**Kick-off memo: unmanned helicopter, 450 kg class**

Fire services and survey operators need to put water-free extinguishing charges, cargo or instruments where a crewed aircraft is too costly to risk. They want an unmanned helicopter that works from a field beside the fire road. We plan to build 40 a year.

What it must do:

- Take off at 450 kg and hover at that mass on a 30 °C day.
- Carry 90 kg of payload under the belly, counting the ball-dropping gear and its load, together with 100 litres of petrol.
- Weigh no more than 302 kg without fuel but with the ball gear loaded.
- Carry at least eight extinguishing balls, 160 mm in diameter and 1.4 kg each, and release them one at a time. The gear must come off so that other payloads can use the same place.
- Land at 2 g at full mass on unprepared ground without lasting deformation.
- Remain steerable to the ground if the engine stops.
- Stand outdoors in rain between flights.

What it must fit:

- A parking bay 8 m long, 2.1 m wide and 3.3 m high, without taking the rotor off or folding it.
- The operators' 28 V ground equipment.
- Ground crews must be able to stop the engine and shut off the fuel from outside, with the flight controls still powered.

We are a light-metal workshop: sheet, tube and machined parts. We have no composite lay-up, and our lathe turns nothing over 275 mm in diameter. Plan around both.

Please come back with a layout, the main load paths worked through, and a plain verdict on each point above, including those you can't meet.

# The design

**What the brief asks of the machine**

At 450 kg the rotor lifts 4.4 kN. A 2 g landing puts 8.8 kN into the skids. The bay rules out anything wider than 2.1 m when parked, and the shop rules out laminate blades and shell.

**Design decisions**

1. **One two-blade rotor, 6 m across.** Three blades can't park: with one blade fore and aft, the others reach 3 × sin 60° = 2.6 m sideways. Coaxial rotors need about 0.6 m between them, which takes the height past 3.3 m. At 6 m the ideal hover power on a 30 °C day is 36 kW; blade drag, tail rotor and drive losses bring my estimate to 64 kW. A 5 m rotor needs 43 kW ideal and uses up most of the margin of a 75 kW engine.

2. **A 75 kW two-stroke twin, bought complete.** It weighs about 50 kg; a four-stroke of this power is heavier, and mass is the tightest target. It is bolted solid, because a toothed belt needs fixed centres. A rubber damper in the clutch takes the firing pulses.

3. **Two toothed belts from 5,900 to 574 rpm.** One belt would need 28 × 10.3 = 288 teeth, a pulley of 733 mm. Two stages, 30:80 and 28:108, keep the largest pulley at 273.6 mm, inside the lathe's limit. A bevel box at the mast would need oil and large gears for 1,100 Nm.
   - The second belt pulls 290 Nm / 35.7 mm = 8.1 kN. At 105 mm wide it is rated 101 kW against about 67 kW.
   - The groove cutter reaches 30 mm from a face, so the large pulley is two halves with 55.5 mm of teeth, each cut from both faces.

4. **The pinion hangs on the mast.** On a separate tower, the belt would bend the mast foot with 8.1 kN × 0.49 m = 4 kNm, or 180 MPa in the 90 × 4 tube. Two gussets carry the pinion block instead, so the pull closes at the mast's top. A web and a floor box them in against side load. A disc coupling at each end of the drive shaft lets the block move 2.5 mm each way for tensioning.

5. **Both rotors turn on after an engine stop.** Two freewheels sit in the 80-tooth pulley, ahead of the tail take-off. Together they carry 650 Nm against a mean of 121 × 80 / 30 = 323 Nm, as the tail's share also passes through them.

6. **Controls inside the rotor shaft.** The large pulley sits just under the head and blocks outside rods. A 12 mm square push bar gives collective pitch, and two 12 mm rods give cyclic pitch to a rocker on top.
   - With an estimated 40 Nm on each blade in opposite senses, the 102 mm horns and 80 mm rocker arms put 63 Nm on the swashplate. The worst servo link carries 2 × 63 / (3 × 0.08) = 525 N; 30 Nm on a 45 mm arm gives 667 N.
   - Each rod then carries 63 / 0.028 = 2.2 kN. Over the 909 mm between its pins it would buckle at about 2.6 kN, even without the two guides that steady it.

7. **A teetering head sized by blade pull.** A blade of about 10.5 kg, centred at 1.635 m, pulls 10.5 × 1.635 × 60.1² = 62 kN, or about 67 kN with its grip.
   - The steel spindle's thread relief, 27.7 mm across, bears 111 MPa.
   - A precone of 1.5° lets the pull carry most of the lift.
   - Four 10 mm dowels take the torque from pulley to shaft: 1,100 / 0.046 / 4 = 6 kN each, 76 MPa.

8. **Metal blades.** The spar is a 6061 extrusion, with 0.6 mm skins on foam behind it and a 13 mm steel rod in its nose. This balances the section at the quarter chord. The rod pulls 17 kN, so it hangs by an upset head and not by glue. At the root, 10 mm doublers of 7075 offer at least 2 × 10 × (70 − 10) = 1,200 mm² at a bolt hole: 56 MPa even if the spar carried nothing. Their tongues taper to 1 mm so that the bond doesn't peel.

9. **A 0.94 m tail rotor on a 3.36 m arm.** It needs 1,100 / 3.36 = 330 N in steady flight. At the 9° teeter stop, a rigid main blade's tip passes about 85 mm from the tail disc, measured at its pitch axis. A larger tail rotor would have to move aft to keep that gap. The pitch servo gives 667 N against an estimated 575 N at full pitch.

10. **Steel frame, unloaded skin.** Large hatches cut the flanks open, so a stressed skin would need heavy frames round them. Welded 25 mm square S355 tube carries the loads, with 1.5 mm walls, 2.5 mm in the two front legs, and a sleeve at each bolt that passes through a tube. The shell is 1.2 mm 5052. Its left half unscrews for an engine change.

11. **Skid bows as springs.** At an even share, each foot bends its bow with 2.2 kN × 735 mm. The 42 × 3 tube has 3,350 mm³, so it bears 485 MPa, and about 530 MPa with twist. If the rear pair takes 57% of the load, its bow bears about 580 MPa. That calls for quenched and tempered 42CrMo4. Rubber cushions damp the bows and keep their bending out of the frame.

12. **Three tanks.** One 356 mm tank for all the fuel would stand 1.15 m high and come through the roof. The main tank holds 51 litres, and two shoulder tanks of 31 litres drain into it.

13. **Balls that roll to a gate.** Each of two cages holds five balls in a 166 mm bore, sloped 8° aft. One servo stroke swings the gate open while a sector holds the next ball back. The gear unbolts from two 20 mm square rails and from a brace at its rear. With 90 kg at 2 g in mid-span, each rail bears 107 Nm / 1,333 mm³ = 80 MPa.

14. **Cooling through the belly.** A 650 W/K radiator under the main tank sheds the hover's estimated 32 kW at 49 K over its inlet air. With that air at 35 °C, the coolant runs at 84 °C.

**How the pieces are made, at 40 a year**

- Frame: sawn tube, jig-drilled and welded.
- Shell: laser blanks pressed in soft tools, then trimmed and pierced; this needs shallow shapes and separate covers.
- Flat plates, formers and brackets: laser.
- Head, grips, straps and gear cases: milled from 7075 or 6061, with open pockets and through bores.
- Most shafts, the spindles and the pulleys: turned, with shaft keyways and belt grooves milled afterwards; spindles and teeter pins are ground.
- Main, tail and fin profiles: sawn extrusions.
- Tanks: rolled and welded 5052.
- Exhaust: bent, sawn and spun stainless steel, welded.

**Bought parts**

Engine, clutch, freewheels, belts, steel pinion, bevel gears, bearings, couplings, radiator with fans, servos, autopilot, radio, battery, pumps and valves.

**Cables and hoses**

Looms run aft along both sides of the frame from a fused power board in the nose. Each servo has one cable for supply and CAN. The bus draws 48 A; the generator gives 54 A. The outside stop button cuts ignition, pumps and fuel valve, but not the servos. Coolant hoses run under the frame.

**Assembly and service**

1. Weld the frame; bolt on the mast.
2. Fit the rotor shaft with its pulley, then the swashplate from below.
3. Fit engine and first belt, splitter gearbox, drive shaft and second belt.
4. Fit the boom and slide in the tail drive, which later draws out the same way; fit the tail rotor.
5. Bond doublers to blades and ream the roots as one; fit head and blades.
6. Fit main tank, radiator, avionics and ball gear.
7. Fit right shell and tail cone, skids, left shell, covers, exhaust, shoulder tanks and fin.
8. Balance, track and hover on a tether.

**Check against the brief**

- 302 kg without fuel: **missed**. I estimate 346 kg, mainly through the metal shell and blades. 44 kg must come off, and whatever the longer boom adds. Most of the shell has to give way to covers over what rain can harm, at some cost in drag, once the boom is shown to be stiff enough without the tail cone bonded round it; but the shell's 10.5 m² of 1.2 mm sheet weigh only about 34 kg, so other parts, still to be chosen, must get lighter too.
- 90 kg and 100 litres at 450 kg: **missed** by about 39 kg. Full payload leaves 36 kg of fuel, some 48 litres. If all the savings together don't free those 39 kg, would you fly the full payload on less petrol?
- Tank volume: **met**, 113 litres gross.
- Hover at 30 °C: **to be tested**.
- Balls: **met** for number, ten; single release **to be tested**. A nose-down attitude of 8° levels the cages, so drops belong in the hover.
- Removable gear: **met**. Four M6 screws in the rails and two in the brace free it once its two gate cables are unplugged, and the rails stay for other payloads.
- 2 g landing: **to be tested**; calculated stress is elastic while both runners share the load. Unprepared ground can load one more than the other, and the rear bow reaches the steel's yield of about 900 MPa once one runner takes 900 / (2 × 580) = 78% of the load. The worst uneven share has to be worked out, and the bows' wall thickened if it is higher, before the drop test.
- Steerable without engine: **to be tested**.
- Rain: sealed mast bearings and a rain collar; **to be tested**.
- Bay: **met**, 6.83 × 1.85 × 2.97 m with a blade at its upper stop.
- 28 V ground equipment: **missed**. The bus runs at 28 V, but there is no ground power socket yet. One that fits the operators' plug must be added on the outside, fused and wired to the bus.
- Outside stop: **met**. The button's 16 A contacts break the 8.4 A engine bus, and the fuel valve shuts without current; the servos stay on the main bus.
- Shop limits: **met**, with no composite lay-up and a largest turned diameter of 273.6 mm. That leaves 0.7 mm a side, so the large pulley's blanks must be cut to 275 mm before they go on the lathe.

Weak spots still open: the second belt's rating needs its maker's confirmation, and both belts are replaced by hours. The doubler bond needs a fatigue test. The blades' first lag mode, estimated at 1.25 to 1.34 per turn, needs a ground run. Blade bending and pitch reduce the 85 mm at the tail, so that gap must be measured before free flight. The boom must also grow until a bent and pitched blade clears the tail disc; the length has to be worked out, within the 1.17 m that the bay leaves, and it costs mass and balance.

The model that follows still has the full shell, the shorter boom and no ground socket. I won't release it for building until the boom, the mass, the bows and the socket are settled.

design.py (build123d, millimetres) builds the pieces and their assembly, and ends with product, the parts list, where each made piece names the folder of its shop programs. Its other words: bodies: what moves as one, the first standing still; joins: how the copies of a body hold; joints: a tree, each at 0 in the pose drawn; stops: copies that meet at the end of a range; loops: pins that close a linkage; couples: gears, screws, belts and cables; cables: drawn only; order: each copy with the way it comes from, and how far; show: about six seconds of the product at work; yearly: how many are made in a year; spec: the ratings, loads, sizes and flows of such a product; drives: what moves each axis; tools: tool points with their payload; balances: it walks, flies, swims or balances; tolerances: datums, sizes and fits that matter, by piece. Part 1 of 6:

FILE: design.py
"""Unmanned helicopter of 450 kg: two-stroke engine, two toothed belts, teetering rotor, controls inside the rotor shaft."""

from bisect import bisect
from collections import defaultdict, namedtuple
from contextlib import contextmanager
from functools import cache
from math import acos, asin, atan2, cos, degrees, hypot, pi, radians, sin, sqrt, tan

from build123d import *
from build123d.topology import SkipClean

# x points to the nose, y to the aircraft's left; the mast stands at x = y = 0.
# Every screw in a tapped hole takes thread locker, and the gearboxes' flanges take anaerobic sealant.

X, Y, Z = Vector(1, 0, 0), Vector(0, 1, 0), Vector(0, 0, 1)
SIDES = (-1, 1)
CUT = Mode.SUBTRACT

# ---- Axes and pose
ROTOR_R, TAIL_ROTOR_R = 3000, 470
AZIMUTH, TEETER, PITCH, TAIL_AZIMUTH = 4, 6, 6, -5.4
TEETER_LIMIT, PRECONE, TAIL_TEETER_LIMIT = 9, 1.5, 7
TEETER_Z, UNDERSLING, ROCKER_Z, SWASH_Z = 2450, 48, 2595, 1686
DRIVE_X, CRANK_X = -350, -98
TAIL_X, TAIL_Z, TAIL_HUB = -3360, 1620, 168

NOSE_X, JOINT_X, CONE_END_X = 2000, -1500, -3200
HULL = [(CONE_END_X, 44, 1576, 1665), (-2520, 95, 1530, 1735), (-2000, 140, 1490, 1778), (-1680, 188, 1452, 1800), (-1420, 260, 1355, 1817),
        (-1150, 345, 1185, 1831), (-840, 420, 990, 1840), (-520, 458, 872, 1838), (0, 475, 792, 1816), (500, 466, 752, 1752),
        (1000, 428, 728, 1644), (1400, 355, 732, 1505), (1700, 260, 762, 1342), (1890, 162, 820, 1178), (NOSE_X, 0, 980, 980)]
FULLNESS, SKIN, LAP_GAP = 0.033, 1.2, 0.3
LEDGE, SCREW_LINE = 30, 13
# Outlines of the covers as (x, z) on the flank, and the number of their screws
Cover = namedtuple("Cover", "outline screws")
NOSE_HATCH = Cover([(680, 1685), (640, 1635), (630, 1540), (585, 1465), (500, 1432), (410, 1415), (366, 1355), (360, 1270), (410, 1202), (545, 1166), (846, 1126), (1110, 1099),
                    (1280, 1099), (1433, 1138), (1560, 1204), (1618, 1282), (1575, 1368), (1344, 1500), (985, 1630), (790, 1680)], 14)
ENGINE_PANEL = Cover([(-472, 1470), (-490, 1340), (-495, 1193), (-460, 1045), (-340, 975), (-170, 975), (-100, 1050), (-82, 1220), (-75, 1400), (-100, 1490), (-180, 1530), (-290, 1535), (-400, 1530)], 8)
TOP_HATCH = Cover([(-395, 1775), (-385, 1700), (-350, 1655), (-285, 1643), (-225, 1672), (-215, 1740), (-240, 1788), (-320, 1800)], 3)
SCOOP = Cover([(-560, 1812), (-712, 1810), (-841, 1793), (-958, 1765), (-1079, 1724), (-1148, 1665), (-1100, 1572), (-972, 1495), (-870, 1435), (-781, 1380), (-680, 1320), (-560, 1290), (-480, 1400), (-460, 1720)], 13)
MOUTH_X, SCOOP_TAIL_X, SCOOP_RISE, SCOOP_ANGLE, SCOOP_SPREAD = -690, -1110, 52, 29, 31
SLAT_PITCH, SLAT_GAP, GRILLE = 17, 10, 2
LOUVRES = [(-355, 1478, 94), (-374, 1428, 114), (-394, 1379, 90), (-397, 1326, 90), (-397, 1279, 90), (-400, 1231, 66), (-184, 1470, 58), (-185, 1418, 120),
           (-162, 1363, 78), (-162, 1311, 78), (-165, 1263, 78), (-168, 1213, 78), (-174, 1161, 78), (-196, 1108, 110), (-213, 1055, 98)]  # x, z, length
LOUVRE_HIGH, LOUVRE_RISE, LOUVRE_SLOT = 34, 6, 7  # embossed and slotted along the ridge
EXHAUST_X, EXHAUST_Z, EXHAUST_Y, EXHAUST_SLOT = -283, 1270, -525, (235, 96)
SLOT_RIM_Y, SLOT_RIM_WIDE, SLOT_RIM_LEAN = -480, 28, 5  # the lip round the exhaust's slot leans with the flank
NAV_LIGHT, FUEL_PORT, FUEL_GROMMET_D = (160, 1176), (514, 1541), 30
STOP_BUTTON, MASTER_KEY = (260, 1080), (330, 1080)  # on the left
TAIL_CABLE, GATE_CABLE, GROMMET_D = (-3100, 1662), (-290, -70), 20  # the servos' cables leave the cone at x, z and the belly at x, angle
ANTENNAS = [(600, 82), (950, -80)]  # x and angle on the left flank; a metal shell needs them outside
FAIRING_NOSE = [(1770, 262), (1857, 195), (1950, 145), (2050, 108), (2195, 92)]  # z, x
FAIRING_HALF, FAIRING_TOP, FAIRING_SEAM_X, FAIRING_LAP, FAIRING_TAIL_X = 68.2, 2175, -203, 25, -395
FAIRING_NOTCH = [(-290, 1835), (-298, 1950), (-330, 2025), (FAIRING_TAIL_X, 2068)]
FAIRING_SCREWS = [(-215, 2142), (-215, 2040)]
VENT_X, VENT_SPOT, VENT_D = 165, (196, 45), 12  # the main tank's vent passes the roof, and ends on the fairing's left side

# ---- Skids
SKID_D, TRACK, BOW_BEND, RUNNER_BEND, CLAMP_Y, HANGER_HIGH, CLAMP_PITCH = 42, 1800, 130, 170, 165, 104.5, 70
# The bows are the springs: quenched and tempered, they bear 530 MPa at a landing of 2 g and stay elastic to 3.6 g (690 J), and then yield before the frame.
# Rubber cushions in the clamps let them roll there, damp them, and keep their bending out of the frame
BOW_WALL, PAD, CLAMP_WIDE, CLAMP_BORE, CUSHION_SQUEEZE, CUSHION_LIP = 3, 8, 28, 52, 0.6, (58, 2)
Bow = namedtuple("Bow", "x z knee foot_x")
FRONT_BOW, REAR_BOW = Bow(735, 712, 320, 1150), Bow(-640, 877.5, 410, -930)
RUNNER = [(-1150, 85), (-1040, SKID_D / 2), (1375, SKID_D / 2), (1500, 85)]
LEG_SHORT, SHOE_BOLTS = 35, (58, 98)

# ---- Frame of welded square tube
TUBE, TUBE_WALL, LEG_WALL, SIDE_Y = 25, 1.5, 2.5, 200
LOW_Z, MID_Z, TOP_Z = 1002.5, 1550.5, 1727.5
TAIL_POST_X, REAR_POST_X, MAST_POST_X, NOSE_POST_X, TRAY_FRONT_X, FRAME_REAR_X, FRAME_FRONT_X = -1100, -560, 130, FRONT_BOW.x, 1300, -690, 1700
HALF = TUBE / 2
LOW_TOP, MID_TOP, TOP_TOP = LOW_Z + HALF, MID_Z + HALF, TOP_Z + HALF
GEAR_DECK_Z, MAST_DECK_Z, DECK_HALF = MID_TOP + 5, TOP_TOP + 6, 182
DIAGONAL_RUN, DECK_RUN, BRACE_RUN, BRACE_RISE, BOOM_RUN = 410, 230, 700, 470, 300
CRUSH_SLEEVES = {5: (8, 1.2), 6: (10, 1.5), 8: (12, 1.5), 10: (14, 1.5)}  # diameter and wall, by the bolt that passes through the frame tube
SADDLES_X, SADDLE_PITCH, BOOM_D, BOOM_FRONT_X = (-700, TAIL_POST_X), 96, 76, -620
FORMER_BOLTS, FORMER, BOND = (1110, 1420), 2, 0.1
MOUNTS_X, MOUNT_HIGH, BELT_TRAVEL = (-440, 50), 30, 5
ENGINE_Z = LOW_TOP + MOUNT_HIGH + 10

# ---- Cooling. Two fans draw 0.75 m3/s through the grilles, louvres and inlet slots, past the engine, and push it through
# a flat radiator under the main tank and a duct out of the belly. Its two-row core warms the air by three quarters of what the coolant is hotter:
# the hover's 32 kW with coolant at 84 C on a day of 30 C, and full power's 38 kW at 93 C. The coolant runs at 0.9 l/s
RADIATOR_SIZE, RADIATOR_DROP, FAN_D, DUCT, DUCT_LAP = (500, 360, 80), 85, 230, 1, 15
RADIATOR_TOP = LOW_Z - HALF - RADIATOR_DROP
AIR_SLOT, AIR_SLOT_Y, OUTLET_SLOTS, INLET_SLOTS = (138, 24), 101, (206, 32, 15), [(-892, 32, 6), (-548, 32, 4)]  # first x, pitch and number on each side

# ---- Tanks and carrier
TANK_D, TANK_LONG, TANK_REAR_X, TANK_Y, TANK_Z, TANK_WALL = 240, 704, -112, 488, 1712, 1.5
STRAPS_X, STRAP_WIDE, OUTRIGGER_END = (10, 215, 420), 29, 497
MAIN_TANK_X, MAIN_TANK_D, MAIN_TANK_HIGH, MAIN_TANK_FEET = 430, 356, 520, (195, 150)
CARRIER_REAR_X, CARRIER_NOSE_X, CARRIER_TOP, CARRIER_HIGH, CARRIER_WIDE = -360, 70, 716, 164, 220
RAIL, RAIL_Y, RAIL_HANGERS_X, RAIL_BOLTS_X = 20, 45, (-330, MAST_POST_X), (-280, 20)
ARMS_X, ARM_BOLTS_Z, CAGE_Y, CAGE_CENTRE, CAGE_TILT = (-335, -40), (694, 664), 272, (-200, 482), 8
CARRIER_RIB_X, CARRIER_RIB_Y, BRACE_BOLTS = (-340, -45), (58, 108), [(y, 690) for y in (-80, 80)]
GATE_R, GATE_ANGLE, GATE_SWING, GATE_SHAFT_D = 112, 135, 108, 14  # the gate's pivot lies outboard and under the cage's axis
BALL_D, BALLS, CAGE_BORE, CAGE_WALL, CAGE_CAP_D = 160, 5, 166, 2, 190
CAGE_LONG, BALL_SAG = BALLS * BALL_D + 1, (CAGE_BORE - BALL_D) / 2 - 0.05  # the balls roll on the cage's lowest bar

# ---- Belts, HTD 8M: 960 x 50 from the engine, 1272 x 105 to the rotor
BELT_PITCH, CORD_LINE, BELT_BACK, BELT_TOOTH = 8, 0.69, 2.6, (3.4, 2.55)  # a tooth's height and radius
ENGINE_TEETH, PRIMARY_TEETH, PINION_TEETH, MAIN_TEETH = 30, 80, 28, 108
# Grooves to ISO 13050 H8M, from so many teeth on: depth, bottom radius, flank angle, tip radius
GROOVES = {28: (3.61, 2.63, 5, 0.98), 90: (3.61, 2.64, 6.6, 0.99)}
PRIMARY_Z, MAIN_BELT_Z, MAIN_BELT_WIDE = (1468, 1524), (2185, 2294), 105
# 75 kW at 5900 rpm is 121 Nm at the crank, 290 Nm at 2210 rpm in the drive shaft and 1100 Nm at 574 rpm at the rotor; the hover takes 64 kW.
# A rubber damper in the clutch keeps the firing pulses out of the drive. The belts' teeth pull 3.2 and 8 kN, and the belts are renewed by their hours.
# The engine is bolted solid, as a toothed belt needs fixed centres, and a bearing over its pulley leads the first belt's pull into the gearbox deck
STEADY_Z, STEADY_HALF, STEADY_BOLTS = MID_Z - HALF, 45, [(x, y) for x in (-28, 28) for y in (50, 85)]
JACK_X, JACK_Z = (DRIVE_X + 67, DRIVE_X + 97), 2158  # a screw in this bar tensions the second belt

# ---- Mast
MAST_D, MAST_WALL, MAST_TOP, MAST_FOOT_PCD, HOUSING_D, HOUSING_PCD = 90, 4, 2180, 140, 122, 108
ROTOR_BEARINGS_Z, PULLEY_PCD = (2192, 2262), 92
DRIVE_PINS, DRIVE_PIN = (4, PULLEY_PCD, 0), (10, 20)  # dowels carry the rotor's torque from pulley to shaft, at 75 MPa of shear
BLOCK_HALF, BLOCK_Z, BLOCK_BOLTS = 37, (2087, 2177), [(DRIVE_X + dx, z) for dx in (-39, 39) for z in (2108, 2152)]
COUPLINGS_Z, DRIVE_SHAFT_D, RAIN_COLLAR_Z = (1733, 2032), 30, 1846  # a coupling at each end lets the pinion move to tension its belt

# ---- Head
# Spindle, barrel, straps and blade are stiff enough in the rotor's plane to put the first lag mode at 1.25 to 1.34 a turn, as the bearings give
HUB_END, HUB_HALF, HUB_BOTTOM, HUB_SHOULDER, HUB_TOP, HUB_WINDOW = 120, 74, -85, -9, 28, (65, 56, 30)
BARREL_X, BARREL_WIDE, BARREL_HALF, BARREL_BOLTS = (121.5, 259.5), 100, 43, [(x, y) for x in (137, 205) for y in (-38, 38)]
CHORD, THICK, PITCH_AXIS, BLADE_ROOT, BLADE_BOLTS = 180, 0.12, 0.28, 270, [(302, 0), (342, 0), (382, 0)]
STRAP, STRAP_END, STRAP_SINK, HORN, HORN_Y = 8, 399, (284, 10), 12, 102
ROOT_BOLT, TAIL_ROOT_BOLT = 10, 6  # close-tolerance bolts in reamed holes
# A doubler lies on each side of a blade's root: thickness and limits along the chord under the strap, and the same at the end of its tongue
DOUBLER, DOUBLER_Y, TONGUE, TONGUE_Y, TONGUE_END = 10, (-34, 36), 1, (-14, 10), 650
DOUBLER_FACE = CHORD * THICK / 2 + BOND + DOUBLER
HORN_Z = BARREL_HALF + STRAP + HORN / 2
# The controls run inside the rotor shaft
BAR, ROD_Y, ROCKER_ARM, BALL_WIDE = 12, 14, 80, 12.2
PIN_TIGHT, PIN_BUSH = 5.98, (8, 6)  # the pins are pressed into the rods, and rock in lined bushes of this diameter and length
SWASH_R, SERVO_ANGLES, SERVO_Z, SERVO_FACE, SERVO_ARM, DRAG_LINK = 80, (0, 120, 240), 1606, 101, 45, 165
SERVO_FEET = [(x, z) for x in (-55, 25) for z in (-10, -48)]
SERVO_SOCKET = 10, 8
YOKE, SWASH_WINDOW, OUTER_RETAINER_PCD, INNER_RETAINER_SCREWS = (28, 64, 18), (40, 64.4), 110, [(x, y) for x in (-29, 29) for y in (-14, 14)]

# ---- Tail
TAIL_CHORD, TAIL_BLADE_ROOT, TAIL_BLADE_BOLTS = 90, 81, [(93, 0), (115, 0)]
TAIL_HUB_END, TAIL_BARREL_X, TAIL_BARREL_WIDE, TAIL_BARREL_HALF = 26, (27, 78), 46, 20
TAIL_BARREL_BOLTS, TAIL_STRAP, TAIL_STRAP_END = [(40, -16), (40, 16)], 4, 126
TAIL_HORN_Y, SLIDER_Z, COLLAR_Z, COLLAR_BALL, TAIL_SERVO_X = 35, 110, 83, 44, 45  # from the gearbox's centre
FIN_X, FIN_Y, FIN_CHORD, FIN_Z, FIN_BOLTS = -2120, -610, 155, (1432, 1850), (-38, -62)
STRUT_D, SOCKET_D, SOCKET_WALL, SOCKET_Y, STRUT_BOLT_Y = 30, 36, 2.9, (-42, -165), -152
HANGERS_X, TAIL_FORMERS_X, TAIL_SHAFT_D = (-1200, -1880, -2560), (-1540, FIN_X + SOCKET_D / 2, -2750), 25
# Bevel gearboxes. Local z is the through shaft, local x the side shaft; seat: back of each gear from the apex
# The tail's teeth bear 920 MPa at full power and 1140 at full pitch; the bearing next to each side gear lasts 2000 hours at full power
Gearbox = namedtuple("Gearbox", "half bore screw tapped pcd neck_d neck_pcd module teeth face seats shaft bearing seal")
SPLITTER = Gearbox(52, 80, 5, 12, 92, 104, 92, 3, (24, 20), 11, (44, 50), 30, "NJ206", 55)
TAIL_BOX = Gearbox(42, 64, 4, 10, 73, 96, 86, 2.5, (20, 24), 12, (43, 39), 17, "6203", 32)
SPLITTER_FEET = [(x, y) for x in (-44, 44) for y in (-44, 44)]
BRACKET, BRACKET_SCREWS = 10, [(x, z) for x in (-18, 18) for z in (-18, 18)]
SMALL_SERVO_FEET, TAIL_SERVO_FEET = [(-12, 0), (55, 0)], [(x, y) for x in (29, 55) for y in (-15, 15)]
GEAR_PIN, GEAR_PIN_HOLE, NECK_LONG, SIDE_SPAN, SIDE_STUB, PICKUP_Z = 5, 4.97, 70, 48, 33, 28

# ---- Avionics tray: x, y of each unit and the span of its feet
TRAY_Z = LOW_TOP + 3
# The battery stands on the frame's nose, where it balances the tail
BATTERY, COMPUTER, RADIO, CONTACTOR = (FRAME_FRONT_X - 100, 0, 200, 194), (950, 110, 130, 114), (800, 120, 70, 50), (1000, -135, 50, 0)
PUMPS = [(790, -150, 40, 0), (790, -100, 40, 0)]
# Autopilot and power board stand on rubber isolators, tuned to 35 Hz: over the rotor's 19 Hz, and a seventh of the engine's 98 Hz gets through
BOARD_AT, BOARD_SIZE, BOARD_HOLES, ISOLATOR_HIGH = (1160, 0), (200, 120), [(x, y) for x in (-94, 94) for y in (-54, 54)], 15
BOARD_THICK, OUTLET_Y, OUTLET_PITCH = 2.4, 46, 19
BUS_FUSES = {"front servo": 15, "left servo": 15, "right servo": 15, "tail servo": 5, "throttle servo": 5, "right gate": 5, "left gate": 5, "autopilot": 2, "radio": 2}  # amperes
PLAIN_FUSES = {"pump 1": 5, "pump 2": 5, "fuel valve": 2, "engine": 7.5, "stop button": 15, "front fan": 15, "rear fan": 15, "right light": 1, "left light": 1}
OUTLETS = {name: ((k - (len(row) - 1) / 2) * OUTLET_PITCH, side * OUTLET_Y, row[name]) for side, row in zip(SIDES, (PLAIN_FUSES, BUS_FUSES)) for k, name in enumerate(row)}
INLETS = {"generator": (-82, 0), "generator minus": (-22, 0), "battery minus": (22, 0), "battery plus": (82, 0)}
LINKS, LINK_FROM, LINK_PITCH, LINK_HOLE = {"generator": 70, "battery plus": 80}, 14, 30, 5.3  # amperes, and the bolts of a MIDI fuse, ISO 8820-5
PEG_BACK, PEG_SPANS = 3.18, (6.17, 8.02)  # of the two- and the four-way Mega-Fit header
TRAY_BOLTS = [(x, y) for x in (NOSE_POST_X, TRAY_FRONT_X) for y in (-40, 165)]

TIGHT, CUP_TIGHT = 0.012, 0.04  # a shaft in its bearing, m5, and a rocking bearing in its seat, R6
THREAD_PITCH = {3: 0.5, 4: 0.7, 5: 0.8, 6: 1, 8: 1.25, 10: 1.5, 12: 1.75, 14: 1.5, 17: 1, 30: 1.5}
CLEAR = {3: 3.4, 4: 4.5, 5: 5.5, 6: 6.6, 8: 9, 10: 11}
BEARINGS = {"6203": (17, 40, 12), "6306": (30, 72, 19), "NJ206": (30, 62, 16), "5005": (25, 47, 30), "5007": (35, 62, 36), "6012": (60, 95, 18), "6806": (30, 42, 7), "6810": (50, 65, 7), "3006": (30, 55, 19), "3816": (80, 100, 15)}

AL6061, AL6063, AL7075, AL5052 = "aluminium 6061-T6", "aluminium 6063-T6", "aluminium 7075-T6", "aluminium 5052-H32"
S355, CRMO, STAINLESS, BRONZE = "structural steel S355", "alloy steel 42CrMo4", "stainless steel 304", "phosphor bronze"
WHITE, RED, GREY, SLATE, OLIVE, PRIMER = "#f0f0ee paint", "#a5161e paint", "#8fa3b0 paint", "#46525c paint", "#8c8a60 paint", "#c9c8b4 paint"
BRIGHT, BLACKENED, BLADE_GREY = "aluminium", "blackened steel", "#c4c7c9 paint"

pieces, makers = {}, {}


def title(function):
    return function.__name__.removeprefix("make_").replace("_", " ").capitalize()


def made(material, finish, **words):
    """Enters a piece that the shop makes in the parts list."""
    def enter(function):
        pieces[title(function)] = {"folder": function.__name__.removeprefix("make_"), "material": material, "finish": finish, **words}
        makers[title(function)] = cache(function)
        return makers[title(function)]
    return enter


def bought(name, **words):
    """Enters a bought unit in the parts list."""
    return lambda function: makers[stock(title(function), name, function, **words)]


def stock(piece, name, function, *sizes, **words):
    """Enters one size of a standard part, and gives its name."""
    if piece not in pieces:
        pieces[piece], makers[piece] = {"bought": name, **words}, cache(lambda: function(*sizes))
    return piece


def thread(male, d, start, along, length, pitch=None):
    return {"male": male, "d": d, "pitch": pitch or THREAD_PITCH[d], "from": list(Vector(start)), "to": list(Vector(start) + along * length)}


# ======== Features that the pieces share

def at(origin, z=Z, x=None):
    return Location(Plane(origin, x_dir=x, z_dir=z))


def polar(count, pcd, start=0, z=0):
    return [(pcd / 2 * cos(a), pcd / 2 * sin(a), z) for a in (radians(start + 360 * k / count) for k in range(count))]


def rod(start, along, d, length, mode=Mode.ADD):
    add(Solid.make_cylinder(d / 2, length, Plane(start, z_dir=along)), mode=mode)


def holes(mouths, along, d, depth):
    add([Solid.make_cylinder(d / 2, depth, Plane(mouth, z_dir=along)) for mouth in mouths], mode=CUT)


def blind_taps(mouths, along, size, depth):
    holes(mouths, along, size, depth)
    holes(mouths, along, size - THREAD_PITCH[size], depth + 2 * THREAD_PITCH[size])


def disc(d, z0, z1, bore=0, mode=Mode.ADD):
    corners = [(bore / 2, z0), (d / 2, z0), (d / 2, z1), (bore / 2, z1)]
    revolve(outline(corners, Plane.XZ), Axis.Z, mode=mode)


def block(x, y, z, radius=0, mode=Mode.ADD):
    """A box between the limits x, y and z, its upright edges rounded."""
    solid = Solid.make_box(x[1] - x[0], y[1] - y[0], z[1] - z[0], Plane((x[0], y[0], z[0])))
    add(solid.fillet(radius, solid.edges().filter_by(Axis.Z)) if radius else solid, mode=mode)


def both(size):
    return -size / 2, size / 2


def mirrored(half):
    return [(x, -y) for x, y in half] + half[::-1]


def outline(corners, plane=Plane.XY, radius=0):
    face = Face(Wire.make_polygon(corners))
    return plane * (face.fillet_2d(radius, face.vertices()) if radius else face)


def drilled(points, d):
    """In a sketch: round holes."""
    with Locations(*points):
        Circle(d / 2, mode=CUT)


Turned = namedtuple("Turned", "start outside inside")  # steps of (diameter, up to z); a bore of 0 is solid


def contour(start, steps, inner=False, edge=0.5):
    """(radius, z) along the steps, with a chamfer on each edge that stands out."""
    points, z0 = [], start
    for k, (d, z1) in enumerate(steps):
        way = -1 if inner else 1
        before, after = (d > 0 and (n in (-1, len(steps)) or way * (d - steps[n][0]) > 2 * edge) for n in (k - 1, k + 1))
        points += [(d / 2 - way * edge, z0), (d / 2, z0 + edge)] if before else [(d / 2, z0)]
        points += [(d / 2, z1 - edge), (d / 2 - way * edge, z1)] if after else [(d / 2, z1)]
        z0 = z1
    return points


def turn(profile):
    inside = profile.inside or [(0, profile.outside[-1][1])]
    revolve(outline(contour(profile.start, profile.outside) + contour(profile.start, inside, True)[::-1], Plane.XZ), Axis.Z)


def shoulder_fillet(corner):
    """Rounds the inside corner (diameter, z, radius) of a shoulder that faces -z."""
    d, z, radius = corner
    a, b, centre = Vector(d / 2, z - radius), Vector(d / 2 + radius, z), Vector(d / 2 + radius, z - radius)
    arc = Edge.make_three_point_arc(a, centre + Vector(-1, 1).normalized() * radius, b)
    revolve(Plane.XZ * Face(Wire([arc, Edge.make_line(b, (d / 2, z)), Edge.make_line((d / 2, z), a)])), Axis.Z)


Cut = namedtuple("Cut", "length start end", defaults=(0, 0))  # a sawn length along z, and its mitres toward x


def mitre(cut):
    split(bisect_by=Plane((0, 0, 0), z_dir=(-tan(radians(cut.start)), 0, 1)), keep=Keep.TOP)
    split(bisect_by=Plane((0, 0, cut.length), z_dir=(-tan(radians(cut.end)), 0, 1)), keep=Keep.BOTTOM)


def round_tube(d, wall, cut):
    disc(d, -d, cut.length + d, d - 2 * wall)
    mitre(cut)


def square_tube(cut, wall):
    block(both(TUBE), both(TUBE), (-TUBE, cut.length + TUBE), 2 * wall)
    block(both(TUBE - 2 * wall), both(TUBE - 2 * wall), (-TUBE, cut.length + TUBE), wall, CUT)
    mitre(cut)


def bent_tube(corners, bend, d, wall):
    path = Wire.make_polygon(corners, close=False)
    path = path.fillet_2d(bend, [v for v in path.vertices() if any((Vector(v) - Vector(c)).length < 0.01 for c in corners[1:-1])])
    end = Plane(corners[0], z_dir=Vector(corners[1]) - Vector(corners[0]))
    sweep(Face(Wire.make_circle(d / 2, end), [Wire.make_circle(d / 2 - wall, end)]), path)


def aerofoil(chord, plane, rear=((0.65, 0.0413), (1, 0.004))):
    """NACA 0012 in arcs, nose toward +x and the pitch axis at the origin, with a land for the root straps. rear: an arc from the land, and then corners."""
    upper = [(0, 0), (0.004, 0.0109), (0.014, 0.02), (0.04, 0.0323), (0.08, 0.0431), (0.15, 0.0545), (0.23, THICK / 2), (0.36, THICK / 2), *rear]
    edges = []
    for side in SIDES:
        p = [Vector((PITCH_AXIS - u) * chord, side * v * chord) for u, v in upper]
        edges += [Edge.make_three_point_arc(*p[k:k + 3]) for k in (0, 2, 4, 7)] + [Edge.make_line(*p[k:k + 2]) for k in (6, *range(9, len(p) - 1))]
    return plane * Face(Wire(edges + [Edge.make_line(p[-1], (p[-1].X, -p[-1].Y))]))


def cells(chord, spans, skin, plane):
    """The voids of an extruded aerofoil, between shares of its chord."""
    half = lambda u: 5 * THICK * chord * (0.2969 * sqrt(u) - 0.126 * u - 0.3516 * u ** 2 + 0.2843 * u ** 3 - 0.1015 * u ** 4) - skin
    tops = [[((PITCH_AXIS - u) * chord, half(u)) for u in span] for span in spans]
    return [outline(top + [(x, -y) for x, y in top[::-1]], plane) for top in tops]


# ======== The hull's surface

def fair(ts, vs):
    """A batten bent through the values vs at ts."""
    h = [b - a for a, b in zip(ts, ts[1:])]
    d = [(b - a) / k for a, b, k in zip(vs, vs[1:], h)]
    m = [0.0] * len(ts)
    for _ in range(40):
        for i in range(1, len(ts) - 1):
            m[i] = (6 * (d[i] - d[i - 1]) - h[i - 1] * m[i - 1] - h[i] * m[i + 1]) / (2 * (h[i - 1] + h[i]))

    def value(t):
        i = min(max(bisect(ts, t) - 1, 0), len(h) - 1)
        u = t - ts[i]
        return vs[i] + u * (d[i] - h[i] * (2 * m[i] + m[i + 1]) / 6) + u * u * m[i] / 2 + u ** 3 * (m[i + 1] - m[i]) / (6 * h[i])
    return value


def station(x):
    """Stations crowd toward the nose, which keeps it round."""
    return sqrt(NOSE_X - x)


HULL_LINES = [fair([-station(row[0]) for row in HULL], [row[k] for row in HULL]) for k in (1, 2, 3)]


def hull(s, angle):
    """The right flank at station s: -90 is the keel, 0 the widest line, 90 the crest."""
    half, keel, crest = (line(-s) for line in HULL_LINES)
    a = radians(angle)
    full = 1 + FULLNESS * sin(2 * a) ** 2
    return Vector(NOSE_X - s * s, -half * full * cos(a), (crest + keel) / 2 + (crest - keel) / 2 * full * sin(a))


def inward(surface, u, v):
    return (surface(u + 0.01, v) - surface(u - 0.01, v)).cross(surface(u, v + 0.01) - surface(u, v - 0.01)).normalized()


def under(surface, u, v, depth):
    return surface(u, v) + inward(surface, u, v) * depth


def flank(x, z):
    """Station and angle of the point (x, z) of the flank."""
    low, high = -90, 90
    for _ in range(30):
        low, high = ((low + high) / 2, high) if hull(station(x), (low + high) / 2).Z < z else (low, (low + high) / 2)
    return station(x), low


def flip(v, side):
    return Vector(v.X, -side * v.Y, v.Z)


def seat(spot, depth=0, side=-1):
    """A place on the skin, z outward and x along the aircraft."""
    normal = -flip(inward(hull, *spot), side)
    return at(flip(under(hull, *spot, depth), side), normal, X - normal * normal.X)


def steps(first, last, count):
    return [first + (last - first) * k / count for k in range(count + 1)]


def sections(surface, us, vs, depth):
    def spline(u):
        point = lambda v: under(surface, u, v, depth)
        slopes = [(point(v + 0.02) - point(v - 0.02)) * 25 for v in (vs[0], vs[-1])]
        return Edge.make_spline([point(v) for v in vs], slopes, parameters=vs, scale=False)
    return [spline(u) for u in us]


def between(first, second):
    """The solid between two lofted faces."""
    faces = [Shell.make_loft([Wire([edge]) for edge in edges]).face() for edges in (first, second)]
    return Solid(Shell(faces + [Face.make_surface_from_curves(*pair) for pair in zip(*(face.edges() for face in faces))])).fix()


def skin(surface, us, vs, depth=0, thick=SKIN):
    return between(sections(surface, us, vs, depth), sections(surface, us, vs, depth + thick))


def border(cover, inset, count):
    """Evenly spaced (station, angle) round a cover, inset from its edge along the skin."""
    scale = 8  # mm of skin to a degree, roughly
    edge = Edge.make_spline([(x, flank(x, z)[1] * scale) for x, z in cover.outline], periodic=True)
    spots = []
    for k in range(count):
        p, t = edge.position_at(k / count), edge.tangent_at(k / count)
        s, a = station(p.X), p.Y / scale
        along, round_ = (hull(station(p.X + 1), a) - hull(s, a)).length, (hull(s, a + 1) - hull(s, a)).length
        t = Vector(t.X * along, t.Y / scale * round_).normalized()
        spots.append((station(p.X - inset * t.Y / along), a + inset * t.X / round_))
    return spots


def side_view(cover, inset=0):
    """A cover's outline seen from the side, on a plane outside the shell."""
    points = [(p.X, -600, p.Z) for p in (hull(*spot) for spot in border(cover, inset, 96))]
    whole = Edge.make_spline(points, periodic=True)
    return Face(Wire([whole.trim(k / 16, (k + 1) / 16) for k in range(16)]))


def cover_screws(cover):
    spots = border(cover, SCREW_LINE, 2 * cover.screws)[1::2]
    return [spot for spot in spots if cover is not SCOOP or spot[0] > station(MOUTH_X - SCREW_LINE)]


def grid(cover, rows=12, columns=12):
    ss, angles = zip(*border(cover, -25, 24))
    return steps(min(ss), max(ss), rows), steps(min(angles), max(angles), columns)


def through_skin(spots, d):
    add([seat(spot, 6 + d / 10) * Solid.make_cylinder(d / 2, 12 + d / 10) for spot in spots], mode=CUT)


def scoop_rise(s, angle):
    along = min(max((NOSE_X - s * s - SCOOP_TAIL_X) / (MOUTH_X - SCOOP_TAIL_X), 1e-6), 1.2)
    across = (angle - SCOOP_ANGLE) / (SCOOP_SPREAD * along ** 0.6)
    return SCOOP_RISE * along ** 1.6 * max(1 - across ** 2, 0) ** 1.6


def scoop(s, angle):
    return under(hull, s, angle, -scoop_rise(s, angle))


FAIRING_LINE = fair(*zip(*FAIRING_NOSE))


def fairing(v, u):
    """The mast fairing's right side at the height 10 v: u runs from its flat side (below 0) to its leading edge at 90."""
    nose, a = FAIRING_LINE(10 * v) + 10, radians(u)
    if u < 0:
        return Vector(-10 + nose * a + (FAIRING_SEAM_X - FAIRING_LAP - 10 + nose * pi / 2) * (u / 90) ** 2, -FAIRING_HALF, 10 * v)
    return Vector(-10 + nose * sin(a), -FAIRING_HALF * cos(a), 10 * v)


# ======== Shell

BODY_GRID = [station(JOINT_X - 30), station(JOINT_X - 20), *steps(station(JOINT_X - 5), 0.05, 70)], steps(-90, 90, 16)
CONE_GRID = steps(station(JOINT_X + 30), station(CONE_END_X - 30), 16), steps(-90, 90, 12)
HATCH_GRID, PANEL_GRID, TOP_HATCH_GRID = grid(NOSE_HATCH, 16), grid(ENGINE_PANEL, 6), grid(TOP_HATCH, 5, 6)
SCOOP_GRID = steps(station(MOUTH_X + 15), station(SCOOP_TAIL_X - 60), 14), steps(-12, 72, 34)
FAIRING_GRID = steps(177, FAIRING_TOP / 10 + 1, 9), steps(-90, 90, 18)
COVER_DEPTH = -SKIN - LAP_GAP
# The cone's halves and the right shell are welded together and dressed flush. The left shell is screwed to straps that are bonded under its seams,
# and comes off for an engine change
BUTT_GAP, SEAM_WIDE = 0.18, 50
Seam = namedtuple("Seam", "way rear front screws")  # along the crest (1) or the keel (-1)
SEAMS = {"Front crest strap": Seam(1, 200, 1850, 8), "Rear crest strap": Seam(1, JOINT_X + 30, -390, 6), "Front keel strap": Seam(-1, 170, 1850, 8), "Rear keel strap": Seam(-1, JOINT_X + 30, -370, 7)}
JOINT_SCREWS, JOINT_SPREAD = [(station(JOINT_X + SCREW_LINE), angle) for angle in steps(-70, 70, 4)], 80
JOINT_GRID = steps(station(JOINT_X + SEAM_WIDE), station(JOINT_X - SEAM_WIDE), 4), steps(-JOINT_SPREAD - 5, JOINT_SPREAD + 5, 16)
CLINCH_HOLES, STOP_D = {4: 5.4, 6: 8.7}, 22
# Windows in the belly for the skid hangers, and notches in the keel for the rail hangers, in x. The left shell's windows run on to the keel,
# so that it draws off past the hangers while the aircraft stands on its skids; plates on the keel's straps close them
WINDOW_HALF, WINDOW_Y, GAP_PLAY = CLAMP_PITCH / 2 + 12, (CLAMP_Y - 17, CLAMP_Y + 17), 0.3
KEEL_NOTCHES, KEEL_NOTCH_DEEP = [sorted((x + way * (HALF - 3), x + way * (HALF + 8))) for x, way in zip(RAIL_HANGERS_X, SIDES)], 8
ROOF_HOLES = [(0, MAST_D + 8), (DRIVE_X, 40), (VENT_X, 16)]
AIR_SLOTS_X = [first + k * pitch for first, pitch, count in (OUTLET_SLOTS, *INLET_SLOTS) for k in range(count)]
OUTRIGGER_WINDOWS = [((x - HALF - 2, x + HALF + 2), (MID_Z - HALF - 2, MID_Z + HALF + 2)) for x in STRAPS_X]
STAY_Z, STAY_D = 1262, 16
HATCH_OPENING, SCOOP_OPENING, HAND_HOLE = (1420, 1490), (MOUTH_X - LEDGE, 1700), (-303, 1728, 110)  # under the covers
FIN_HOLE, CABLE_HOLE = (FIN_X, TAIL_Z, SOCKET_D + 3), ([flank(*TAIL_CABLE)], GROMMET_D)
ANTENNA_SPOTS, GATE_CABLE_SPOT = [(station(x), angle) for x, angle in ANTENNAS], (station(GATE_CABLE[0]), GATE_CABLE[1])
COVER_SCREWS = [spot for cover in (NOSE_HATCH, ENGINE_PANEL, SCOOP, TOP_HATCH) for spot in cover_screws(cover)]


def off_centre(s, y):
    """The angle from keel or crest at which the hull is y from the centre plane."""
    return degrees(asin(y / HULL_LINES[0](-s)))


def seam_screws(seam):
    return [(s, seam.way * (90 - off_centre(s, SCREW_LINE))) for s in map(station, steps(seam.rear + 20, seam.front - 20, seam.screws - 1))]


SEAM_SCREWS = JOINT_SCREWS + [spot for seam in SEAMS.values() for spot in seam_screws(seam)]


def belly_windows(side):
    """Limits in x and y, on the right flank."""
    return [((bow.x - WINDOW_HALF, bow.x + WINDOW_HALF), (-WINDOW_Y[1], -WINDOW_Y[0] if side < 0 else 0.5)) for bow in (FRONT_BOW, REAR_BOW)]


def air_slots():
    with BuildSketch(Plane.XY.offset(700)) as slots:
        with Locations(*[(x, -AIR_SLOT_Y) for x in AIR_SLOTS_X]):
            SlotOverall(*AIR_SLOT, rotation=90)
    return slots.sketch.faces()


def shell_openings():
    """The openings under the covers; the hatch's stays on the flank, and the scoop's ends at its mouth."""
    before = lambda x, z: outline([(-1300, 900), (x, 900), (x, z), (-1300, z)], Plane.XZ.offset(600))
    return [(side_view(NOSE_HATCH, LEDGE) & before(*HATCH_OPENING)).face(), side_view(ENGINE_PANEL, LEDGE), (side_view(SCOOP, LEDGE) & before(*SCOOP_OPENING)).face()]


def shell_holes(side):
    """(spots, diameter) of the holes that stand square to the skin."""
    left = [([flank(*STOP_BUTTON), flank(*MASTER_KEY)], STOP_D + 0.4), (ANTENNA_SPOTS, 8), (SEAM_SCREWS, CLEAR[4])]
    return [(COVER_SCREWS, CLINCH_HOLES[4]), ([flank(*NAV_LIGHT)], 8), ([flank(*FUEL_PORT)], FUEL_GROMMET_D), ([GATE_CABLE_SPOT], GROMMET_D), ([flank(*HAND_HOLE[:2])], HAND_HOLE[2])] + left * (side > 0)


def body_shell(side):
    slots = air_slots()
    with BuildPart() as part:
        add(skin(hull, *BODY_GRID))
        split(bisect_by=Plane.YZ.offset(JOINT_X + BUTT_GAP / 2), keep=Keep.TOP)
        split(bisect_by=Plane.XZ.offset(BUTT_GAP / 2), keep=Keep.TOP)
        for opening in shell_openings():
            extrude(opening, 580, dir=Y, mode=CUT)
        for x, z in OUTRIGGER_WINDOWS:
            block(x, (-600, -300), z, mode=CUT)
        for x, y in belly_windows(side):
            block(x, y, (700, 1100), mode=CUT)
        for x in KEEL_NOTCHES:
            block(x, (-150, 1), (700, hull(station(x[0]), -90).Z + KEEL_NOTCH_DEEP), mode=CUT)
        extrude(slots, 600, dir=Z, mode=CUT)
        for x, d in ROOF_HOLES:
            holes([(x, 0, 1750)], Z, d, 150)
        for spots, d in shell_holes(side):
            through_skin(spots, d)
        if side < 0:
            holes([(REAR_POST_X, -600, STAY_Z)], Y, STAY_D + 6, 300)
    return handed(part.part, side)


def handed(solid, side):
    return solid if side < 0 else mirror(solid, Plane.XZ)


@made(AL5052, WHITE)
def make_right_shell():
    return body_shell(-1)


@made(AL5052, WHITE)
def make_left_shell():
    return body_shell(1)


def strap_frame(seam):
    """Turns a strap to the right flank, as it lies in its press tool."""
    return Pos(0, -2500 * (seam.way < 0), 0) * Rot(90 * seam.way, 0, 0)


def strap_surface(seam):
    frame = strap_frame(seam)
    return lambda s, y: (frame * Pos(hull(s, 90 * seam.way + off_centre(s, y)))).position


def strap_grid(seam):
    return steps(station(seam.rear - 30), station(seam.front + 30), 24), steps(*both(SEAM_WIDE + 30), 4)


def seam_strap(name):
    seam = SEAMS[name]
    with BuildPart() as part:
        add(skin(strap_surface(seam), *strap_grid(seam), SKIN + BOND))
        block((seam.rear, seam.front), (-3000, 0), both(SEAM_WIDE), mode=Mode.INTERSECT)
        add([strap_frame(seam) * seat(spot, 6, 1) * Solid.make_cylinder(CLINCH_HOLES[4] / 2, 12) for spot in seam_screws(seam)], mode=CUT)
    return part.part


@made(AL5052, BRIGHT)
def make_front_crest_strap():
    return seam_strap("Front crest strap")


@made(AL5052, BRIGHT)
def make_rear_crest_strap():
    return seam_strap("Rear crest strap")


@made(AL5052, BRIGHT)
def make_front_keel_strap():
    return seam_strap("Front keel strap")


@made(AL5052, BRIGHT)
def make_rear_keel_strap():
    return seam_strap("Rear keel strap")


KEEL = SEAMS["Front keel strap"]


def gap_grid(bow):
    return steps(station(bow.x - WINDOW_HALF - 30), station(bow.x + WINDOW_HALF + 30), 4), steps(-WINDOW_Y[0] - 30, 30, 6)


def gap_plate(bow):
    with BuildPart() as part:
        add(skin(strap_surface(KEEL), *gap_grid(bow)))
        block([bow.x + x for x in both(2 * (WINDOW_HALF - GAP_PLAY))], (-3000, 0), (-WINDOW_Y[0], -GAP_PLAY), mode=Mode.INTERSECT)
    return part.part


@made(AL5052, WHITE)
def make_front_gap_plate():
    return gap_plate(FRONT_BOW)


@made(AL5052, WHITE)
def make_rear_gap_plate():
    return gap_plate(REAR_BOW)


@made(AL5052, BRIGHT)
def make_joint_strap():
    with BuildPart() as part:
        add(skin(hull, *JOINT_GRID, SKIN + BOND))
        block([JOINT_X + x for x in both(SEAM_WIDE)], (-600, hull(station(JOINT_X), JOINT_SPREAD).Y), (1000, 2000), mode=Mode.INTERSECT)
        through_skin(JOINT_SCREWS, CLINCH_HOLES[4])
    return handed(part.part, 1)


def tail_cone(side):
    with BuildPart() as part:
        add(skin(hull, *CONE_GRID))
        split(bisect_by=Plane.YZ.offset(JOINT_X - BUTT_GAP / 2), keep=Keep.BOTTOM)
        split(bisect_by=Plane.XZ.offset(BUTT_GAP / 2), keep=Keep.TOP)
        split(bisect_by=Plane.YZ.offset(CONE_END_X), keep=Keep.TOP)
        if side < 0:
            x, z, d = FIN_HOLE
            holes([(x, -200, z)], Y, d, 195)
            through_skin(*CABLE_HOLE)
    return handed(part.part, side)


@made(AL5052, WHITE)
def make_right_cone():
    return tail_cone(-1)


@made(AL5052, WHITE)
def make_left_cone():
    return tail_cone(1)


def cover_plate(cover, surface, rows):
    add(skin(surface, *rows, COVER_DEPTH))
    extrude(side_view(cover), 600, dir=Y, mode=Mode.INTERSECT)
    through_skin(cover_screws(cover), CLEAR[4])


@made(AL5052, WHITE)
def make_right_hatch():
    with BuildPart() as part:
        cover_plate(NOSE_HATCH, hull, HATCH_GRID)
    return part.part


@made(AL5052, WHITE)
def make_left_hatch():
    return handed(make_right_hatch(), 1)


@made(AL5052, WHITE)
def make_top_hatch():
    with BuildPart() as part:
        cover_plate(TOP_HATCH, hull, TOP_HATCH_GRID)
    return part.part


@made(AL5052, WHITE)
def make_left_top_hatch():
    return handed(make_top_hatch(), 1)


def hoods(inside):
    """The louvres: their outsides, or the room under them."""
    def level(long, z):
        down = 1 - z / LOUVRE_RISE
        x, low, high = long / 2 - 10 + 10 * down, -8 - (LOUVRE_HIGH / 2 - 8) * down, 3 + (LOUVRE_HIGH / 2 - 3) * down
        return Wire.make_polygon([(a, b, z - 1.1 * SKIN * inside) for a, b in ((-x, low), (x, low), (x, high), (-x, high))])
    return [seat(flank(x, z), COVER_DEPTH) * Solid.make_loft([level(long, -2 if inside else -0.9), level(long, LOUVRE_RISE)], True) for x, z, long in LOUVRES]


def louvre_slots():
    with BuildSketch(Plane.XZ.offset(600)) as slots:
        for x, z, long in LOUVRES:
            middle = (seat(flank(x, z), COVER_DEPTH) * Pos(0, -2.5, LOUVRE_RISE - SKIN / 2)).position
            with Locations((middle.X, middle.Z)):
                SlotOverall(long - 24, LOUVRE_SLOT)
    return slots.sketch.faces()


def exhaust_slot():
    with BuildSketch(Plane.XZ.offset(600)) as slot:
        with Locations((EXHAUST_X, EXHAUST_Z)):
            SlotOverall(*EXHAUST_SLOT, rotation=90)
    return slot.sketch.face()


def engine_panel(side):
    slots, slot = louvre_slots(), exhaust_slot()
    with BuildPart() as part:
        cover_plate(ENGINE_PANEL, hull, PANEL_GRID)
        add(hoods(False))
        add(hoods(True), mode=CUT)
        extrude(slots, 300, dir=Y, mode=CUT)
        if side < 0:
            extrude(slot, 300, dir=Y, mode=CUT)
    return handed(part.part, side)


@made(AL5052, WHITE)
def make_right_panel():
    return engine_panel(-1)


@made(AL5052, WHITE)
def make_slot_rim():
    long, wide = (size - BUTT_GAP for size in EXHAUST_SLOT)
    with BuildPart() as part:
        with BuildSketch(Plane.XZ):
            SlotOverall(long, wide, rotation=90)
            SlotOverall(long - 2 * SKIN, wide - 2 * SKIN, rotation=90, mode=CUT)
        extrude(amount=2 * SLOT_RIM_WIDE, both=True)
        for y, keep in ((0, Keep.BOTTOM), (SLOT_RIM_WIDE, Keep.TOP)):
            split(bisect_by=Plane((0, y, 0), z_dir=(0, -1, -tan(radians(SLOT_RIM_LEAN)))), keep=keep)
    return part.part


@made(AL5052, WHITE)
def make_left_panel():
    return engine_panel(1)


@made(AL5052, WHITE)
def make_right_scoop():
    with BuildPart() as part:
        cover_plate(SCOOP, scoop, SCOOP_GRID)
        split(bisect_by=Plane.YZ.offset(MOUTH_X), keep=Keep.BOTTOM)
    return part.part


@made(AL5052, WHITE)
def make_left_scoop():
    return handed(make_right_scoop(), 1)


def cross_section(surface, x, angles, depth):
    """(y, z) of the surface at x, so deep under it."""
    points = []
    for angle in angles:
        s = station(x)
        for _ in range(3):
            s += (under(surface, s, angle, depth).X - x) / (2 * s)
        points.append(tuple(under(surface, s, angle, depth))[1:])
    return points


def crescent(margin, spread):
    angles, x = steps(SCOOP_ANGLE - spread, SCOOP_ANGLE + spread, 16), MOUTH_X - 1 - GRILLE
    outer, inner = cross_section(scoop, x, angles, margin - LAP_GAP + 0.2), cross_section(hull, x, angles, -margin - 0.5)
    return Face(Wire([Edge.make_spline(outer), Edge.make_spline(inner), Edge.make_line(outer[0], inner[0]), Edge.make_line(outer[-1], inner[-1])]))


@made(AL5052, WHITE)
def make_grille():
    with BuildPart() as part:
        with BuildSketch(mode=Mode.PRIVATE) as slots:
            with Locations(*[(-300, z) for z in range(1420, 1785, SLAT_PITCH)]):
                Rectangle(500, SLAT_GAP)
            add(crescent(3, SCOOP_SPREAD - 7), mode=Mode.INTERSECT)
        with BuildSketch():
            add(crescent(0, SCOOP_SPREAD - 5))
            add([slot for slot in slots.sketch.faces() if slot.area > 40], mode=CUT)
        extrude(amount=GRILLE, dir=Z)
    return part.part


@made(AL5052, WHITE)
def make_right_fairing():
    with BuildPart() as part:
        add(skin(fairing, *FAIRING_GRID))
        split(bisect_by=Plane.XY.offset(FAIRING_TOP), keep=Keep.BOTTOM)
        split(bisect_by=Plane.XZ.offset(BUTT_GAP / 2), keep=Keep.TOP)
        split(bisect_by=Plane.YZ.offset(FAIRING_SEAM_X - FAIRING_LAP), keep=Keep.TOP)
        crest = [(x, hull(station(x), 90 if x > 130 else 85).Z + 1.5) for x in steps(-260, 300, 7)]
        with BuildSketch(Plane.XZ):
            with BuildLine():
                Spline(crest)
                Polyline(crest[-1], (300, 1700), (-260, 1700), crest[0])
            make_face()
        extrude(amount=100, both=True, mode=CUT)
        holes([(x, -100, z) for x, z in FAIRING_SCREWS], Y, CLEAR[4], 50)
    return part.part

def vent_place():
    return at(flip(fairing(*VENT_SPOT), 1), -flip(inward(fairing, *VENT_SPOT), 1))


@made(AL5052, WHITE)
def make_left_fairing():
    half = handed(make_right_fairing(), 1)
    with BuildPart() as part:
        add(half)
        add(vent_place() * Pos(0, 0, -6) * Solid.make_cylinder(VENT_D / 2, 12), mode=CUT)
    return part.part


def fairing_cheek():
    """A flat side of the fairing's tail, as (x, z)."""
    foot = (FAIRING_SEAM_X, hull(station(FAIRING_SEAM_X), 85).Z + 1.5)
    corners = [FAIRING_NOTCH[-1], (FAIRING_TAIL_X, FAIRING_TOP), (FAIRING_SEAM_X, FAIRING_TOP), foot, FAIRING_NOTCH[0]]
    rim = Wire([Edge.make_spline(FAIRING_NOTCH)] + [Edge.make_line(a, b) for a, b in zip(corners, corners[1:])])
    return Face(rim, [Wire.make_circle(CLEAR[4] / 2, Plane(spot)) for spot in FAIRING_SCREWS])


@made(AL5052, WHITE)
def make_fairing_tail():
    with BuildPart() as part:
        with BuildSketch(Plane.XY.offset(FAIRING_NOTCH[-1][1])):
            with Locations((FAIRING_TAIL_X, 0)):
                Circle(FAIRING_HALF + SKIN)
                Circle(FAIRING_HALF, mode=CUT)
                Rectangle(100, 200, align=(Align.MIN, Align.CENTER), mode=CUT)
        extrude(amount=FAIRING_TOP - FAIRING_NOTCH[-1][1])
        for side in SIDES:
            extrude(Plane.XZ.offset(-side * FAIRING_HALF) * fairing_cheek(), SKIN, dir=Y * side)
    return part.part


# Formers are bonded to the inside of the skin, but for the left shell, which only bears on them
def former_edge(x, angles):
    """The inner face of the skin over a former from x to x + FORMER, less the bond line."""
    back, front = (cross_section(hull, v, angles, SKIN + BOND) for v in (x, x + FORMER))
    middle = hull(station(x), 0).Z
    return [min(pair, key=lambda p: hypot(p[0], p[1] - middle)) for pair in zip(back, front)]


def side_former(x):
    edge = former_edge(x, steps(flank(x, LOW_TOP + 25)[1], flank(x, MID_Z - 45)[1], 10))
    inner = -SIDE_Y + HALF
    with BuildPart() as part:
        with BuildSketch():
            with BuildLine():
                Spline(edge)
                Polyline(edge[-1], (inner, edge[-1][1]), (inner, edge[0][1]), edge[0])
            make_face()
            drilled([(-SIDE_Y, z) for z in FORMER_BOLTS], CLEAR[5])
            drilled([(-325, 1215), (-325, 1405)], 160)
        extrude(amount=FORMER, dir=Z)
    return part.part


@made(AL5052, BRIGHT)
def make_front_former():
    return side_former(MAST_POST_X + HALF)


@made(AL5052, BRIGHT)
def make_rear_former():
    return side_former(REAR_POST_X - HALF - FORMER)


KEEL_FLAT = 64


def keel_plate(edge, corners=()):
    """A plate across the belly, from the right half of its curved edge and the corners over it. It is cut flat over the keel's strap."""
    other = lambda points: [(-y, z) for y, z in points[::-1]]
    top = Wire.make_polygon([other(edge)[-1], *other(corners)[::-1], *corners[::-1], edge[0]], close=False)
    return Face(Wire([Edge.make_spline(edge), Edge.make_line(edge[-1], other(edge)[0]), Edge.make_spline(other(edge)), *top.edges()]))


@made(AL5052, BRIGHT)
def make_nose_former():
    x = TRAY_FRONT_X + HALF
    edge = former_edge(x, steps(flank(x, LOW_TOP)[1], -90 + off_centre(station(x), KEEL_FLAT), 8))
    with BuildPart() as part:
        with BuildSketch():
            add(keel_plate(edge))
            with Locations(*[(side * SIDE_Y, LOW_TOP) for side in SIDES]):
                Rectangle(TUBE + 4, 2 * TUBE + 4, mode=CUT)
            drilled([(y, LOW_Z) for y in NOSE_FORMER_BOLTS_Y], CLEAR[5])
            drilled([(0, 860)], 190)
            drilled([(side * 195, 900) for side in SIDES], 130)
        extrude(amount=FORMER, dir=Z)
    return part.part


# The radiator's duct ends 1.5 over the belly, where sealant closes the gap
DUCT_X, DUCT_Y = [MAIN_TANK_X + x for x in both(RADIATOR_SIZE[0])], RADIATOR_SIZE[1] / 2
DUCT_TOP = RADIATOR_TOP - RADIATOR_SIZE[2] + DUCT_LAP


def over_belly(x, y):
    return cross_section(hull, x, [-90 + off_centre(station(x), y)], SKIN + 1.5)[0][1]


def duct_end(x):
    edge = [(-y, over_belly(x, y)) for y in steps(DUCT_Y + DUCT, KEEL_FLAT, 4)]
    with BuildPart() as part:
        extrude(keel_plate(edge, [(-DUCT_Y - DUCT, DUCT_TOP)]), DUCT, dir=Z)
    return part.part


@made(AL5052, BRIGHT)
def make_rear_duct_plate():
    return duct_end(DUCT_X[0])


@made(AL5052, BRIGHT)
def make_front_duct_plate():
    return duct_end(DUCT_X[1])


@made(AL5052, BRIGHT)
def make_duct_side():
    edge = [(x, over_belly(x, DUCT_Y + DUCT)) for x in steps(*DUCT_X, 4)]
    with BuildPart() as part:
        with BuildSketch():
            with BuildLine():
                Spline(edge)
                Polyline(edge[-1], (DUCT_X[1], DUCT_TOP), (DUCT_X[0], DUCT_TOP), edge[0])
            make_face()
        extrude(amount=DUCT, dir=Z)
    return part.part


def tail_former(x, windows):
    edge = former_edge(x, steps(-90, 90, 10))
    with BuildPart() as part:
        with BuildSketch():
            with BuildLine():
                Spline(edge + [(-y, z) for y, z in edge[-2:0:-1]], periodic=True)
            make_face()
            drilled([(0, TAIL_Z)], BOOM_D + 0.3)
            for points, d in windows:
                drilled(points, d)
        extrude(amount=FORMER, dir=Z)
    return part.part


@made(AL5052, BRIGHT)
def make_cone_former():
    return tail_former(TAIL_FORMERS_X[0], [([(side * 128, TAIL_Z) for side in SIDES], 130), ([(0, TAIL_Z + 112), (0, TAIL_Z - 122)], 105)])


@made(AL5052, BRIGHT)
def make_fin_former():
    return tail_former(TAIL_FORMERS_X[1], [([(0, TAIL_Z + 92), (82, TAIL_Z)], 62)])


@made(AL5052, BRIGHT)
def make_end_former():
    return tail_former(TAIL_FORMERS_X[2], [([(0, TAIL_Z + 64)], 26)])


# ======== Skids

def leg(bow, side=-1):
    """Knee, foot on the runner's axis, and the way up the leg."""
    knee, foot = Vector(bow.x, side * bow.knee, bow.z), Vector(bow.foot_x, side * TRACK / 2, SKID_D / 2)
    return knee, foot, (knee - foot).normalized()


def shoe_plane(bow, side):
    _, foot, up = leg(bow, side)
    return Plane(foot, x_dir=X, z_dir=X.cross(up))


def bow_corners(bow):
    knee, foot, up = leg(bow)
    end = foot + up * LEG_SHORT
    return [end, knee, flip(knee, 1), flip(end, 1)]


def skid_bow(bow):
    with BuildPart() as part:
        bent_tube(bow_corners(bow), BOW_BEND, SKID_D, BOW_WALL)
        for side in SIDES:
            (_, foot, up), across = leg(bow, side), shoe_plane(bow, side).z_dir
            holes([foot + up * along - across * SKID_D for along in SHOE_BOLTS], across, 8.2, 2 * SKID_D)
    return part.part


@made(CRMO, GREY)
def make_front_bow():
    return skid_bow(FRONT_BOW)


@made(CRMO, GREY)
def make_rear_bow():
    return skid_bow(REAR_BOW)


@made(AL6061, GREY)
def make_runner():
    with BuildPart() as part:
        bent_tube([(x, 0, z) for x, z in RUNNER], RUNNER_BEND, SKID_D, 3)
    return part.part


@bought("tube plug 42 x 3", material="rubber EPDM", finish="#8fa3b0 plastic", grams=10)
def make_runner_plug():
    with BuildPart() as part:
        disc(SKID_D, 0, 3)
        disc(SKID_D - 5.2, -14, 0, SKID_D - 12)
    return part.part


def shoe(bow):
    lean = leg(bow)[2].X
    up, across = Vector(lean, sqrt(1 - lean ** 2)), Vector(sqrt(1 - lean ** 2), -lean)
    with BuildPart() as part:
        with BuildSketch():
            add(outline([(-80 + 50 * lean, -6), (80 + 50 * lean, -6), up * 116 + across * 17, up * 116 - across * 17], radius=6))
            drilled([up * along for along in SHOE_BOLTS], 8.4)
        extrude(amount=4)
    return part.part


@made(AL6061, GREY)
def make_front_shoe():
    return shoe(FRONT_BOW)


@made(AL6061, GREY)
def make_rear_shoe():
    return shoe(REAR_BOW)


def half_clamp(bore, high, pitch, screw, wide, tapped=False):
    """Half of a split clamp: the tube lies along z, and the screws along y. A tall one hangs on one screw in its window."""
    with BuildPart() as part:
        block(both(pitch + 2.25 * screw), (0.5, high), both(wide))
        holes([(0, 0, -wide / 2)], Z, bore, wide)
        if tall := high > bore + 40:
            block(both(pitch - 24), (bore / 2 + 12, high - 12), both(wide), 8, CUT)
            holes([(0, high, 0)], -Y, CLEAR[10], 12)
            holes([(0, 0, 0)], Y, DRIVER_HOLE, high / 2)
        for y, way in ([(0.5, Y)] + [(high, -Y)] * (not tall)) * tapped:
            blind_taps([(side * pitch / 2, y, 0) for side in SIDES], way, screw, 2.5 * screw + 2)
        if not tapped:
            holes([(side * pitch / 2, high, 0) for side in SIDES], -Y, CLEAR[screw], high)
    return part.part


CAP_HIGH, BOOM_CAP_HIGH, DRIVER_HOLE = 33, 45, 17


@made(AL6061, SLATE)
def make_skid_hanger():
    return half_clamp(CLAMP_BORE, HANGER_HIGH, CLAMP_PITCH, 8, CLAMP_WIDE, True)


@made(AL6061, SLATE)
def make_skid_cap():
    return half_clamp(CLAMP_BORE, CAP_HIGH, CLAMP_PITCH, 8, CLAMP_WIDE)


@bought("flanged rubber half shell 42 x 53 x 28 for a tube clamp, 80 Shore A", material="rubber NR", finish="black rubber", grams=18)
def make_skid_cushion():
    (lip_d, lip), half = CUSHION_LIP, CLAMP_WIDE / 2
    with BuildPart() as part:
        disc(CLAMP_BORE + 2 * CUSHION_SQUEEZE, -half, half, SKID_D)
        for side in SIDES:
            disc(lip_d, *sorted((side * half, side * (half + lip))), SKID_D)
        split(bisect_by=Plane.XZ.offset(-0.5), keep=Keep.BOTTOM)
    return part.part


# ======== Frame. Each tube lies along z; local x is up on those that lie level.

def raked(rise, run):
    angle = degrees(atan2(run, rise))
    return Cut(hypot(rise, run), angle, angle)


LOW_BAY, TOP_BAY = MID_Z - LOW_Z - TUBE, TOP_Z - MID_Z - TUBE
CUTS = {"low_longeron": Cut(FRAME_FRONT_X + HALF - FRAME_REAR_X), "mid_longeron": Cut(NOSE_POST_X - TAIL_POST_X + TUBE), "top_longeron": Cut(MAST_POST_X - TAIL_POST_X + TUBE),
        "long_post": Cut(LOW_BAY), "short_post": Cut(TOP_BAY), "cross_member": Cut(2 * SIDE_Y - TUBE), "front_leg": Cut(LOW_Z - HALF - FRONT_BOW.z - HANGER_HIGH - PAD),
        "long_diagonal": raked(LOW_BAY, DIAGONAL_RUN), "deck_diagonal": raked(TOP_BAY, DECK_RUN), "nose_brace": (brace := raked(BRACE_RISE, BRACE_RUN))._replace(end=brace.start - 90), "outrigger": Cut(OUTRIGGER_END - SIDE_Y - HALF),
        "boom_diagonal": raked(SADDLES_X[0] - SADDLES_X[1] - TUBE, BOOM_RUN)}


def across(ys):
    return [y + SIDE_Y - HALF for y in ys]


CRADLE_BOLTS_Y, NOSE_FORMER_BOLTS_Y = (462, 485), both(220)
# Rows of bolts through the tubes: their way, their size, and their distances along the tube
BOLT_ROWS = {"Low longeron": [(X, 10, [x - FRAME_REAR_X for x in MOUNTS_X])], "Battery member": [(X, 6, across(both(BATTERY[3])))],
             "Long post": [(X, 5, [z - LOW_TOP for z in FORMER_BOLTS])], "Boom member": [(X, 6, across(both(SADDLE_PITCH)))],
             "Tank member": [(X, 6, across(both(2 * MAIN_TANK_FEET[1])))], "Rail member": [(Y, 8, across(both(2 * RAIL_Y)))],
             "Tray member": [(X, 5, across(sorted({y for _, y in TRAY_BOLTS}))), (Y, 5, across(NOSE_FORMER_BOLTS_Y))],
             "Outrigger": [(Y, 6, [y - SIDE_Y - HALF for y in CRADLE_BOLTS_Y])]}
